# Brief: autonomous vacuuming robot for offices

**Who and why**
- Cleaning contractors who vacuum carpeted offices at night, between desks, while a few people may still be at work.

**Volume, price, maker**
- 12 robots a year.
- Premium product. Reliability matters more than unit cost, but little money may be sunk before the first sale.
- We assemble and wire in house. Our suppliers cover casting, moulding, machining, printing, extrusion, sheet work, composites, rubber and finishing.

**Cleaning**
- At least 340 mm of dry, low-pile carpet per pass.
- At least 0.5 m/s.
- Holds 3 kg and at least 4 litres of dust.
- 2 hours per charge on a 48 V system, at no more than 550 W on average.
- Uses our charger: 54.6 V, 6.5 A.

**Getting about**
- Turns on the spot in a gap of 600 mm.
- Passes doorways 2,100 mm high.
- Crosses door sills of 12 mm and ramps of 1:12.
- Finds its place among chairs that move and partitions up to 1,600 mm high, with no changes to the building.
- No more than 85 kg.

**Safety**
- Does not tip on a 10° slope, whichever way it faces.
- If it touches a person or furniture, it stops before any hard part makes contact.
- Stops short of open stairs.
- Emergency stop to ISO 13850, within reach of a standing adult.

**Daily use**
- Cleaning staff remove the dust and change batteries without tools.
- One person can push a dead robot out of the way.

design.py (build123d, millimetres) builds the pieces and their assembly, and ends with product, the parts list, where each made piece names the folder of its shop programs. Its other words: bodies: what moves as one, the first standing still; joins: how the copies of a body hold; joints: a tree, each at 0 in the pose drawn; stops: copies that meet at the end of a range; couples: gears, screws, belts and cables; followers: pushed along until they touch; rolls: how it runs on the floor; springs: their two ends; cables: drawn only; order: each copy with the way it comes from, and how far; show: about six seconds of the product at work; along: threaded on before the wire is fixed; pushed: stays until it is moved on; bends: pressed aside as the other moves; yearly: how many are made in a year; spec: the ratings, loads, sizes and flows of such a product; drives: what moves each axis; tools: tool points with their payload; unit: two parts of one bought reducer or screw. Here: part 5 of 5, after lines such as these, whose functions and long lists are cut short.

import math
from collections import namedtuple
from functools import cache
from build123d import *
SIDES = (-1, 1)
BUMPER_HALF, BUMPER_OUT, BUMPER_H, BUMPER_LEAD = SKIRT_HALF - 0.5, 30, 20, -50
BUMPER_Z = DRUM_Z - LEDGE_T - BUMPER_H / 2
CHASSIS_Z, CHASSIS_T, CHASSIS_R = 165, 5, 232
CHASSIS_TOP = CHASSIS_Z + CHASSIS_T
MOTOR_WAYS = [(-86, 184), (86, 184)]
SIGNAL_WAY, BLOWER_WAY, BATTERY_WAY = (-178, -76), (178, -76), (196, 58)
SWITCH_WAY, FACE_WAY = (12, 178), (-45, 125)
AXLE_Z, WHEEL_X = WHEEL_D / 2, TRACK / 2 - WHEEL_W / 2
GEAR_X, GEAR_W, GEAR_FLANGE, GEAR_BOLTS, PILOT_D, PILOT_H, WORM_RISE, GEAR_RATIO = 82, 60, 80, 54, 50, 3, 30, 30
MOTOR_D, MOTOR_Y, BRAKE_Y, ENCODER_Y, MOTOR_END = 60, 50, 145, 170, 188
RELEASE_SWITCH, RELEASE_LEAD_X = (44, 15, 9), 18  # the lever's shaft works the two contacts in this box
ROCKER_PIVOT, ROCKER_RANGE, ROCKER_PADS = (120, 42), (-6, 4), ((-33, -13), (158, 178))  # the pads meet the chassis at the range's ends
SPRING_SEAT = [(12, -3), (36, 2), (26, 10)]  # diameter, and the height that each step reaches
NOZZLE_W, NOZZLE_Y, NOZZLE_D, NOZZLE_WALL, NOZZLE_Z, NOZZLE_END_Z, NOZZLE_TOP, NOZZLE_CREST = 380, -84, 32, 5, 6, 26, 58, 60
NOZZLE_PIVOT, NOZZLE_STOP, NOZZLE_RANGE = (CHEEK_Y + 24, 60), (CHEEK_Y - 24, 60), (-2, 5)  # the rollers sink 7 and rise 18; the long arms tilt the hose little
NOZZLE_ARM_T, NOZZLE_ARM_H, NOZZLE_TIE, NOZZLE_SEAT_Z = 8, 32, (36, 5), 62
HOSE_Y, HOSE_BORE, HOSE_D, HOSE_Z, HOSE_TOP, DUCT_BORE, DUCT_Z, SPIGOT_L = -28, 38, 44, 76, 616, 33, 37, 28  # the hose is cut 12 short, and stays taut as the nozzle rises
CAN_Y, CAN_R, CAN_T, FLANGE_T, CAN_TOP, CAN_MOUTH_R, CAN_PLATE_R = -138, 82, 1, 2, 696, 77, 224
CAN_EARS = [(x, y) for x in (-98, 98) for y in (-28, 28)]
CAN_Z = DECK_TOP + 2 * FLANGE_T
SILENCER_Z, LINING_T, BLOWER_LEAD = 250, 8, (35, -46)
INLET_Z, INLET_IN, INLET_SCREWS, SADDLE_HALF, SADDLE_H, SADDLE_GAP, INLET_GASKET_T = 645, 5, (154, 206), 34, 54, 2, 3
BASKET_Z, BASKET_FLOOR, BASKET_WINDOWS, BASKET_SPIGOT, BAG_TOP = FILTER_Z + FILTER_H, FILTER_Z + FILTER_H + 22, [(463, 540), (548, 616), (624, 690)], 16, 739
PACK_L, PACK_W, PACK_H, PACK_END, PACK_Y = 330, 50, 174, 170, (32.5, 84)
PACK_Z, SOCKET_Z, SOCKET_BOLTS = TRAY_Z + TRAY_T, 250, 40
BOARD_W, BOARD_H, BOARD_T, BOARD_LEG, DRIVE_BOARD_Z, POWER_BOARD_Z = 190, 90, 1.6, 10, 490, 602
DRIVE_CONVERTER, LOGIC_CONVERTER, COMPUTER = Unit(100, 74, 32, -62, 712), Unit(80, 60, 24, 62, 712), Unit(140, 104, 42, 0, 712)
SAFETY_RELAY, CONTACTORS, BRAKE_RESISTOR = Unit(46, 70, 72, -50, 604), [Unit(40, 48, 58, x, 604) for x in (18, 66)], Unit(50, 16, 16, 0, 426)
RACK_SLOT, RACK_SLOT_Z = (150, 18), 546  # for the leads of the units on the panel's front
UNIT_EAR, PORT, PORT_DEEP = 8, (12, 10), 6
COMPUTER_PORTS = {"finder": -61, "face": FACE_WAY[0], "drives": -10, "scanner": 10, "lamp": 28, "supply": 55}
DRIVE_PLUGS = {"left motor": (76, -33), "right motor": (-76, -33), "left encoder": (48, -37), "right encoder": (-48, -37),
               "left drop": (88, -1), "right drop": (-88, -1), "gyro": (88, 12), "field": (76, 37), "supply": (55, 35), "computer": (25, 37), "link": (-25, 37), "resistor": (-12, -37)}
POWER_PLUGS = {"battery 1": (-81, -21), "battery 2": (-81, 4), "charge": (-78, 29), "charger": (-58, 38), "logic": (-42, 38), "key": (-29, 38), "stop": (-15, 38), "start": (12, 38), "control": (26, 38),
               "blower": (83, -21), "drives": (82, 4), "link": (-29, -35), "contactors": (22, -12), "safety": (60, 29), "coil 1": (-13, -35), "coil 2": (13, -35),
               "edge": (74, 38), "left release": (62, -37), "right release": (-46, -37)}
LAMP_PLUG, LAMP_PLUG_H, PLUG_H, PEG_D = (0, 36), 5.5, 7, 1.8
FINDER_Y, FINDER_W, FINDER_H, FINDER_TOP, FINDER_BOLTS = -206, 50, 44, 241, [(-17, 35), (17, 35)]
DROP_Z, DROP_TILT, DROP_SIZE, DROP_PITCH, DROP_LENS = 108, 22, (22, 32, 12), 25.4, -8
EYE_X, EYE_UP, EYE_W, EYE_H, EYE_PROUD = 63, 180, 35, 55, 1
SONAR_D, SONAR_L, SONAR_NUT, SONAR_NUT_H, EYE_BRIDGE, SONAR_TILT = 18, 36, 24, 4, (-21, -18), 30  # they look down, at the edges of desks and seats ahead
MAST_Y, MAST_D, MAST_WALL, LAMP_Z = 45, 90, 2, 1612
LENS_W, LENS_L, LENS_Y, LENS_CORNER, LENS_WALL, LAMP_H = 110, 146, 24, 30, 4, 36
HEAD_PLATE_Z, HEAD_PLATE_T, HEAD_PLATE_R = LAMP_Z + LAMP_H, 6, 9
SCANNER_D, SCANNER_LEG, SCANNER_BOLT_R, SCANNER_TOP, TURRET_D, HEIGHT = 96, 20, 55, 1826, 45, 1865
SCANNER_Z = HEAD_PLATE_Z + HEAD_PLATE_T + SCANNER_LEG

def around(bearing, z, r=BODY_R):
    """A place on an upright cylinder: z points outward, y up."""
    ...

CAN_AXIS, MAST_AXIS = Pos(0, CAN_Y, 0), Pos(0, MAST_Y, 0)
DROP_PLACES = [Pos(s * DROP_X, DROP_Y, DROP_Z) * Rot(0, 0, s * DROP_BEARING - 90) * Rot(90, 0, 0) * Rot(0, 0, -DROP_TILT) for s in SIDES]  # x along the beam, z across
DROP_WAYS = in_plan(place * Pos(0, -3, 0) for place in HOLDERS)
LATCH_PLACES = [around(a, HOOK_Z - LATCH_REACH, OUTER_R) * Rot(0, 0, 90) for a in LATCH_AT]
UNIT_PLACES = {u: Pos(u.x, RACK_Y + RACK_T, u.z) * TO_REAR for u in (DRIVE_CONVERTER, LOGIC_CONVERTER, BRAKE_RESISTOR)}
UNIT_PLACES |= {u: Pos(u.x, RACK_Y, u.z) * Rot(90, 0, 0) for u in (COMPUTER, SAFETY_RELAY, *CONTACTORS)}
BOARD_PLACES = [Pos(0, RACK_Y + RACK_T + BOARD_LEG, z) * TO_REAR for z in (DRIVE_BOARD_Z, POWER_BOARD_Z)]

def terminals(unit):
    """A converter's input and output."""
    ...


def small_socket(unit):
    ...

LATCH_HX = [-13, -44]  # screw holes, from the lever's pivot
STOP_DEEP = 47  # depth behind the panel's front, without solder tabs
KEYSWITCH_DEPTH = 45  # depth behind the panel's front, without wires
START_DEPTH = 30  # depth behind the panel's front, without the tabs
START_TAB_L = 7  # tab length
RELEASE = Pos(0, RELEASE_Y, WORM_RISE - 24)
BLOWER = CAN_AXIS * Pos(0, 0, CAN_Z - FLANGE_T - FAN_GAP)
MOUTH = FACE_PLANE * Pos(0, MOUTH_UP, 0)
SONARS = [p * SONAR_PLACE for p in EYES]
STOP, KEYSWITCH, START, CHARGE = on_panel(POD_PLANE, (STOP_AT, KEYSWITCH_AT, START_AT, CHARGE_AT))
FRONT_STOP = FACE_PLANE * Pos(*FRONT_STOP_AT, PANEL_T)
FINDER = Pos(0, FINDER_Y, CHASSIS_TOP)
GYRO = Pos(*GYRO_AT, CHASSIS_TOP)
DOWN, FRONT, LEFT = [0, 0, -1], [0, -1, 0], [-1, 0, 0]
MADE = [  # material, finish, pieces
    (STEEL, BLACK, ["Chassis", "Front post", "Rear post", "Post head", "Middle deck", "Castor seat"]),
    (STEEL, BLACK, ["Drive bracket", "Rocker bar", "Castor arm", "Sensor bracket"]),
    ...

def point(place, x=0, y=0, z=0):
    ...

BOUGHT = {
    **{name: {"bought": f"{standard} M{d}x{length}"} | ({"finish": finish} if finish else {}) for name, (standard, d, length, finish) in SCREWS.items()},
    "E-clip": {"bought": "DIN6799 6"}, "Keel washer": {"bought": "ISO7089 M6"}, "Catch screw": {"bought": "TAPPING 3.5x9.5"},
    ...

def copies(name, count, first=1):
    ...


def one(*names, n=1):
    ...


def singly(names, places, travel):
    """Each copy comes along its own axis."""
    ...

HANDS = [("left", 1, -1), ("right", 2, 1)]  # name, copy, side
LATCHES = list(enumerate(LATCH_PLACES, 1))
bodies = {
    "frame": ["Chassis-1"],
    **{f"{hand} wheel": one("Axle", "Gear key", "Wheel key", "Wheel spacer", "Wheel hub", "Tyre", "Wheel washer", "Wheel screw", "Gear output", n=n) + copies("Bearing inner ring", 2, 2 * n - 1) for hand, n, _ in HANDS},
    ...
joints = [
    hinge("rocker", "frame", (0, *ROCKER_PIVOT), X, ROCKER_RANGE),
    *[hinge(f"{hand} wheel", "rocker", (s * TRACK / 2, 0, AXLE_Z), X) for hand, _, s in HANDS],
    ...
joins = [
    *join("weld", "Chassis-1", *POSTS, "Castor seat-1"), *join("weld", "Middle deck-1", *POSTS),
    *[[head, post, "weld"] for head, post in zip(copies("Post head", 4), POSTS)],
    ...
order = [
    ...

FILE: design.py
    *singly(copies("Latch rivet", 6), [p for p in LATCH_PLACES for _ in LATCH_HX], 10),
]


def lay(d, *corners, finish="black rubber", on_rocker=0):
    """A cable in straight runs, rounded at each corner; so many of its first points ride on the rocker."""
    corners = [Vector(*c) for c in corners]
    ways = [(b - a).normalized() for a, b in zip(corners, corners[1:])]
    through = [(corners[0], ways[0])]
    for corner, before, after in zip(corners[1:], ways, ways[1:]):
        back = max(3.2 * d * math.tan(math.radians(before.get_angle(after)) / 2), d)
        through += [(corner - before * back, before), (corner + after * back, after)]
    through.append((corners[-1], ways[-1]))
    return {"d": d, "finish": finish, "through": [["rocker" if n < on_rocker else "frame", [round(v, 2) for v in p], [round(v, 4) for v in w]] for n, (p, w) in enumerate(through)]}


def into(place, y):
    """The last corner before a socket that faces the rear, and the socket."""
    x, _, z = place
    return (x, y, z), place


def rise(hole, dx, dy, z0, z1):
    """Straight through a grommet, beside its middle."""
    return (hole[0] + dx, hole[1] + dy, z0), (hole[0] + dx, hole[1] + dy, z1)


def by_wall(side, plug):
    x = side * SIDE_X - 7 * (side > 0)
    return (x, -30, plug[2]), (x, 165, plug[2]), (side * 105, NEAR, plug[2]), *into(plug, NEAR)


def from_drop_sensor(n, z):
    return (*DROP_WAYS[n], point(DROP_PLACES[n], -DROP_SIZE[1] / 2 * math.tan(math.radians(DROP_TILT)), DROP_SIZE[1] / 2)[2]), (*DROP_WAYS[n], z)


def from_release(side):
    """Out of a brake's release switch, and up past the encoder."""
    x, y, z = point(Pos(side * GEAR_X, 0, AXLE_Z) * RELEASE, -side * RELEASE_LEAD_X, RELEASE_SWITCH[1] / 2, RELEASE_SWITCH[2] / 2)
    return (x, y, z), (x, MOTOR_END + 6, z), (x, MOTOR_END + 6, 130)


def from_finder(z):
    return point(FINDER, 0, FINDER_W / 2, z), point(FINDER, 0, 39, z), point(FINDER, -85, 39, z), (-160, -95, CHASSIS_TOP + z)


def from_front(unit, dx, z=RACK_SLOT_Z):
    """Down out of the socket of a unit on the panel's front."""
    x, y, top = point(UNIT_PLACES[unit] * small_socket(unit), dx, 0, -PORT_DEEP)
    return (x, y, top), (x, y, z)


def through_slot(d, unit, dx, plug, y, **words):
    socket, corner = from_front(unit, dx)
    return lay(d, socket, corner, (corner[0], y, RACK_SLOT_Z), *into(plug, y), **words)


def to_port(name, dx=0, dy=0):
    x, y, z = point(UNIT_PLACES[COMPUTER], COMPUTER_PORTS[name] + dx, COMPUTER.h / 2 - PORT_DEEP, COMPUTER.deep / 2 + dy)
    return (x, y, LOFT), (x, y, z)


NEAR, MIDDLE, FAR = 191, 200, 207  # the harness lies in three layers behind the boards
SIDE_X, BELOW_DECK, ABOVE_DECK, LOFT, ABOVE_ROOF = 145, 350, 425, 798, 868
DRIVE, POWER = ({name: point(board, u, v, BOARD_T + PLUG_H) for name, (u, v) in plugs.items()} for board, plugs in zip(BOARD_PLACES, (DRIVE_PLUGS, POWER_PLUGS)))
(DRIVE_IN, DRIVE_OUT), (LOGIC_OUT, LOGIC_IN) = ([point(UNIT_PLACES[u], x, y, u.deep - PORT_DEEP) for x, y in terminals(u)] for u in (DRIVE_CONVERTER, LOGIC_CONVERTER))
MOTOR_PLUG, ENCODER_LEAD = AXLE_Z + WORM_RISE + MOTOR_D / 2 + 4, AXLE_Z + WORM_RISE - 10
LAMP = point(MAST_AXIS, *LAMP_PLUG, LAMP_Z + LENS_WALL + BOARD_T + LAMP_PLUG_H)
RESISTOR = point(UNIT_PLACES[BRAKE_RESISTOR] * small_socket(BRAKE_RESISTOR), z=-PORT_DEEP)
RED = "#b02018 rubber"

# Rails
#   48 V, 16 A (26 A peak on a low battery): each pack > its own 30 A fuse and ideal diode on the power board. So neither pack feeds the other, or an empty socket.
#   Charging, 54.6 V, 6.5 A from the charger: socket > 15 A fuse > an ideal diode to each pack, which loses 0.3 W (1.3 W at the fuse's 15 A). The charger gets both thermistors.
#   48 V stop rail, 15 A: after two DC contactors in series, which alone switch this current. The safety relay fills its 1000 uF through 22 ohm, and they close 0.3 s later, without a surge.
#     A slow 0.5 A fuse parts that resistor from a shorted rail within a second.
#     Blower and drive converter each have a 15 A fuse. The frame is tied to minus at one screw of the power board, and the hose's helix to the frame.
#   24 V drives, 10 A (20 A peak): drive converter > drive board. Its bridges work to 40 V; from 27.5 V its chopper puts the braking energy into the brake resistor.
#   24 V logic, 3.3 A: 3 A fuse > transistor Q4, which the key's first contact turns on over 6 ms > logic converter > computer > scanner, ultrasonic sensors, lamp board and the drive board's logic;
#     and > safety relay, contactors and brakes.
#   5 V, 0.6 A: the drive board's regulator > controller, encoders, drop sensors, gyro. The computer feeds the range finder.
# Stops
#   Each of the safety relay's two channels runs through one contact of each stop button, of the safety edge and of each brake's release switch. Its supply runs through the key's second contact
#     and the charging socket's break contact. Its own contacts cut both contactors, the precharge and the brakes' supply, whatever the controller does.
#     It sets again only as the start button is let go, with both channels and both contactors' mirror contacts in order. So the robot stays where it has touched something.
#   What the range finder or an eye sees within 600, in a strip 570 wide ahead, slows the robot to its creep speed of 0.1 m/s, through the computer. The finder's stop field, 160 ahead of the edge,
#     goes straight to gates U8 and U9 of the drive board: they block travel ahead, and the bridges brake. A drop sensor that loses the floor stops the robot too.
#   The robot never backs: gates U10 and U11 let a wheel run backward only as much as the other runs forward. It turns away on the spot, inside its own circle.
#   The controller ramps the speed at 0.5 m/s2.
# Loads
#   Wheel motors, 4.7 A (9.5 A peak), and brakes, 0.4 A: half bridges U3 to U6 and transistors Q1, Q2 of the drive board, one cable a side. Encoders: its counter inputs.
#   Release switches and safety edge: a four-core cable each, to the power board. The front stop button's goes to the rear one, in series with it; the return cores are joined there with crimped splices.
#   Blower, 9.4 A: its own driver, on the stop rail; the speed signal and the brakes' supply go over the link between the boards. Speaker: the computer's amplifier.
cables = [
    *[lay(6, (187, y, SOCKET_Z + 11), (187, y, 295), *rise(BATTERY_WAY, 0, dy, BELOW_DECK, ABOVE_DECK), (SIDE_X + 3, 165, POWER[name][2]), *into(POWER[name], FAR), finish=RED)
      for name, y, dy in (("battery 1", PACK_Y[0], -3.5), ("battery 2", PACK_Y[1], 3.5))],
    lay(6, point(BLOWER, *Vector(*BLOWER_LEAD).normalized() * 38 - Vector(0, 0, 80)), point(BLOWER, *BLOWER_LEAD, -80), point(CAN_AXIS, *BLOWER_LEAD, SILENCER_Z - 28), *rise(BLOWER_WAY, -2, 0, SILENCER_Z - 28, ABOVE_DECK),
        (SIDE_X, -30, 470), (SIDE_X, 165, 545), (85, FAR, 545), (-30, FAR, 545), *into(POWER["blower"], FAR), finish=RED),
    *[through_slot(4, unit, 4 * s, [POWER["contactors"][0] + 3.6 * s, *POWER["contactors"][1:]], MIDDLE, finish=RED) for unit, s in zip(CONTACTORS, SIDES)],
    lay(4, *from_front(CONTACTORS[0], 4, 560), *from_front(CONTACTORS[1], -4, 560)[::-1], finish=RED),
    *[through_slot(3, unit, 0, POWER[f"coil {n}"], NEAR) for n, unit in enumerate(CONTACTORS, 1)],
    through_slot(6, SAFETY_RELAY, 0, POWER["safety"], FAR),
    lay(3, *into(LOGIC_OUT, MIDDLE)[::-1], *into(POWER["control"], MIDDLE), finish=RED),
    lay(3, RESISTOR, (RESISTOR[0] - 22, *RESISTOR[1:]), (RESISTOR[0] - 22, NEAR, RESISTOR[2]), *into(DRIVE["resistor"], NEAR), finish=RED),
    lay(5, *into(POWER["drives"], MIDDLE)[::-1], *into(DRIVE_IN, MIDDLE), finish=RED),
    lay(5, *into(DRIVE_OUT, MIDDLE)[::-1], *into(DRIVE["supply"], MIDDLE), finish=RED),
    lay(4, *into(POWER["logic"], NEAR)[::-1], *into(LOGIC_IN, NEAR), finish=RED),
    lay(4, *into(LOGIC_OUT, NEAR)[::-1], (LOGIC_OUT[0], NEAR, LOFT), *to_port("supply"), finish=RED),
    lay(4, *into(DRIVE["computer"], MIDDLE)[::-1], (DRIVE["computer"][0], MIDDLE, LOFT), *to_port("drives")),
    lay(3, *into(DRIVE["link"], NEAR)[::-1], *into(POWER["link"], NEAR)),
    *[lay(6, (s * GEAR_X, BRAKE_Y - 10, MOTOR_PLUG), *rise(MOTOR_WAYS[n - 1], s * 3, -2, MOTOR_PLUG, 415), *into(DRIVE[f"{hand} motor"], MIDDLE), finish=RED, on_rocker=1) for hand, n, s in HANDS],
    *[lay(4, (s * (GEAR_X - 5), MOTOR_END, ENCODER_LEAD), (s * (GEAR_X - 5), FAR, ENCODER_LEAD), *rise(MOTOR_WAYS[n - 1], -s * 3, 2.5, 150, 410), *into(DRIVE[f"{hand} encoder"], MIDDLE), on_rocker=1) for hand, n, s in HANDS],
    *[lay(3, *from_release(s), *rise(MOTOR_WAYS[n - 1], -s * 3.5, -3, 152, 405), (s * 66, NEAR, 440), *into(POWER[f"{hand} release"], NEAR), on_rocker=5) for hand, n, s in HANDS],
    lay(3, *from_drop_sensor(0, 200), *rise(SIGNAL_WAY, 0, -4.8, BELOW_DECK, ABOVE_DECK), *by_wall(-1, DRIVE["left drop"])),
    lay(3, *from_drop_sensor(1, 200), *rise(BLOWER_WAY, 3.5, -2, BELOW_DECK, ABOVE_DECK), *by_wall(1, DRIVE["right drop"])),
    lay(3, point(GYRO, z=22), point(GYRO, z=50), *rise(SIGNAL_WAY, 2.8, 3.9, BELOW_DECK, ABOVE_DECK), *by_wall(-1, DRIVE["gyro"])),
    lay(3, point(around(BUMPER_LEAD, BUMPER_Z)), point(around(BUMPER_LEAD, BUMPER_Z), z=-25), *rise(SIGNAL_WAY, -4.6, -1.5, BELOW_DECK, ABOVE_DECK), *by_wall(-1, POWER["edge"])),
    lay(3, *from_finder(16), *rise(SIGNAL_WAY, 4.6, -1.5, BELOW_DECK, ABOVE_DECK), *by_wall(-1, DRIVE["field"])),
    lay(4, *from_finder(24), *rise(SIGNAL_WAY, -2.6, 3.6, BELOW_DECK, 660), (-SIDE_X, -30, 675), (-SIDE_X, 60, LOFT), *to_port("finder")),
    lay(4, point(STOP, -5, 14, -STOP_DEEP + 1), point(STOP, -5, 14, -STOP_DEEP - 18), (110, 105, 960), point(FRONT_STOP, 5, 14, -STOP_DEEP - 18), point(FRONT_STOP, 5, 14, -STOP_DEEP + 1)),
    lay(4, point(STOP, -5, -14, -STOP_DEEP + 1), point(STOP, -5, -14, -STOP_DEEP - 18), (5, 132, 920), *rise(SWITCH_WAY, -3.2, -3.2, ABOVE_ROOF, LOFT), (POWER["stop"][0], NEAR, 720), *into(POWER["stop"], NEAR)),
    lay(4, point(KEYSWITCH, 10, -15, 2 - KEYSWITCH_DEPTH), point(KEYSWITCH, 10, -15, -KEYSWITCH_DEPTH - 18), (34, 134, 920), *rise(SWITCH_WAY, 3.2, -3.2, ABOVE_ROOF, LOFT), (POWER["key"][0], NEAR, 720), *into(POWER["key"], NEAR)),
    lay(3, point(START, z=-START_DEPTH - START_TAB_L), point(START, z=-START_DEPTH - 22), (0, 145, 925), *rise(SWITCH_WAY, -3.2, 3.2, ABOVE_ROOF, LOFT), (POWER["start"][0], NEAR, 740), *into(POWER["start"], NEAR)),
    lay(5, point(CHARGE, z=-16), point(CHARGE, z=-36), (-34, 161, 935), *rise(SWITCH_WAY, 3.2, 3.2, ABOVE_ROOF + 20, LOFT), (POWER["charge"][0], MIDDLE, 680), *into(POWER["charge"], MIDDLE), finish=RED),
    lay(3, point(CHARGE, 0, -5, -16), point(CHARGE, 0, -5, -30), (-28, 167, 935), *rise(SWITCH_WAY, 0, 0, ABOVE_ROOF + 10, LOFT), (POWER["charger"][0], NEAR, 700), *into(POWER["charger"], NEAR)),
    lay(4, point(SONARS[0], z=-SONAR_L), point(SONARS[0], z=-SONAR_L - 16), (-EYE_X, 100, 920), (FACE_WAY[0] - 3, FACE_WAY[1] - 2, 885), *to_port("face", -3, 2.5)),
    lay(4, point(SONARS[1], z=-SONAR_L), point(SONARS[1], z=-SONAR_L - 16), (EYE_X, 115, 900), (FACE_WAY[0] + 3, FACE_WAY[1] - 2, 880), *to_port("face", 3, 2.5)),
    lay(3, point(MOUTH, -24, 0, -27), point(MOUTH, -74, 0, -27), (-74, 110, 875), (FACE_WAY[0], FACE_WAY[1] + 3, 870), *to_port("face", 0, -2.5)),
    lay(6, *rise((0, MAST_Y), -2.5, -1, SCANNER_Z, LOFT), *to_port("scanner")),
    lay(3, LAMP, (*LAMP[:2], HEAD_PLATE_Z - 8), *rise((0, MAST_Y), 3.5, 2, HEAD_PLATE_Z - 8, LOFT), *to_port("lamp")),
    lay(2.5, (HOSE_D / 2, HOSE_Y, 440), (70, HOSE_Y, 440), (CAN_EARS[-1][0], -60, CAN_Z + 8), (CAN_EARS[-1][0], CAN_Y + CAN_EARS[-1][1] + 3.5, CAN_Z + 2), finish="#7aa020 rubber"),
]

product = {
    "name": "Office vacuuming robot",
    "yearly": 12,
    "pieces": {name: {"folder": name.lower().replace(" ", "_"), "material": material, "finish": finish} for material, finish, names in MADE for name in names} | BOUGHT,
    "bodies": bodies,
    "joins": joins,
    "joints": joints,
    "stops": [{"joint": joint, "at": end, "between": pair} for joint, travel, pair in (("rocker", ROCKER_RANGE, one("Drive bracket", "Chassis")), ("nozzle", NOZZLE_RANGE, ["Nozzle-1", "Pin-2"])) for end in travel]
    + [{"joint": "door", "at": 0, "between": one("Battery door", "Door striker")}, {"joint": "lid", "at": 0, "between": one("Lid", "Canister top")}],
    "couples": [{"follows": f"{hand} rotor", "drive": f"{hand} wheel", "ratio": GEAR_RATIO, "between": one("Motor rotor", "Gear output", n=n), "unit": True} for hand, n, _ in HANDS],
    "drives": [
        *[{"joint": f"{hand} wheel", "by": one("Motor", "Motor rotor", n=n), "rated": 7.5, "peak": 15, "speed": 480, "brake": True} for hand, n, _ in HANDS],
        {"joint": "blower", "by": ["Blower-1", "Blower rotor-1"], "rated": 0.18, "peak": 0.3, "speed": 120000},
        {"joint": "scanner", "by": ["Scanner-1", "Scanner turret-1"], "rated": 0.02, "peak": 0.05, "speed": 3600},
    ],
    "tools": [{"on": "Canister floor-1", "at": [0, CAN_Y, (CAN_Z + BAG_TOP) / 2], "payload_kg": 3}],  # a full bag
    "springs": [
        {"copy": "Nozzle spring-1", "from": ["nozzle", [0, NOZZLE_Y, NOZZLE_SEAT_Z]], "to": ["frame", [0, NOZZLE_Y, CHASSIS_Z - SPRING_SEAT[1][1]]]},
    ],
    "bends": [["Hose-1", "Hose cuff-1"], ["Hose-1", "Nozzle-1"]],
    "followers": [{"joint": f"bail {n}", "between": one("Latch bail", "Catch", n=n), "pushed": True} for n, _ in LATCHES],
    "rolls": {"along": FRONT, "wheels": [["left wheel", "Tyre-1"], ["right wheel", "Tyre-2"], ["rear wheel", "Rear castor tread-1"], ["left roller", "Roller-1"], ["right roller", "Roller-2"]]},
    "cables": cables,
    "order": order,
    "show": [
        {"light": True, "seconds": 0.4},
        {"move": {"scanner": 360, "blower": 720, "front fork": -90}, "seconds": 1, "steady": True},
        {"move": {"scanner": 1080, "blower": 2160, "roll": 500, "front wheel": 640}, "seconds": 2, "steady": True},
        {"move": {"scanner": 1440, "blower": 2880, "roll": 750, "front wheel": 960, "nozzle": 4}, "seconds": 1, "steady": True},
        {"move": {"scanner": 1980, "blower": 3960, "roll": 1125, "front wheel": 1440, "nozzle": 0}, "seconds": 1.5, "steady": True},
    ],
    "spec": {"size": [None, None, HEIGHT], "grams": 75000,
             "volts": 48, "watts": 550, "run_hours": 2,
             "flows": [{"of": "air", "in": [0, NOZZLE_Y, NOZZLE_Z + 4], "out": [0, CAN_Y, INLET_Z], "bore": 30}]},
}
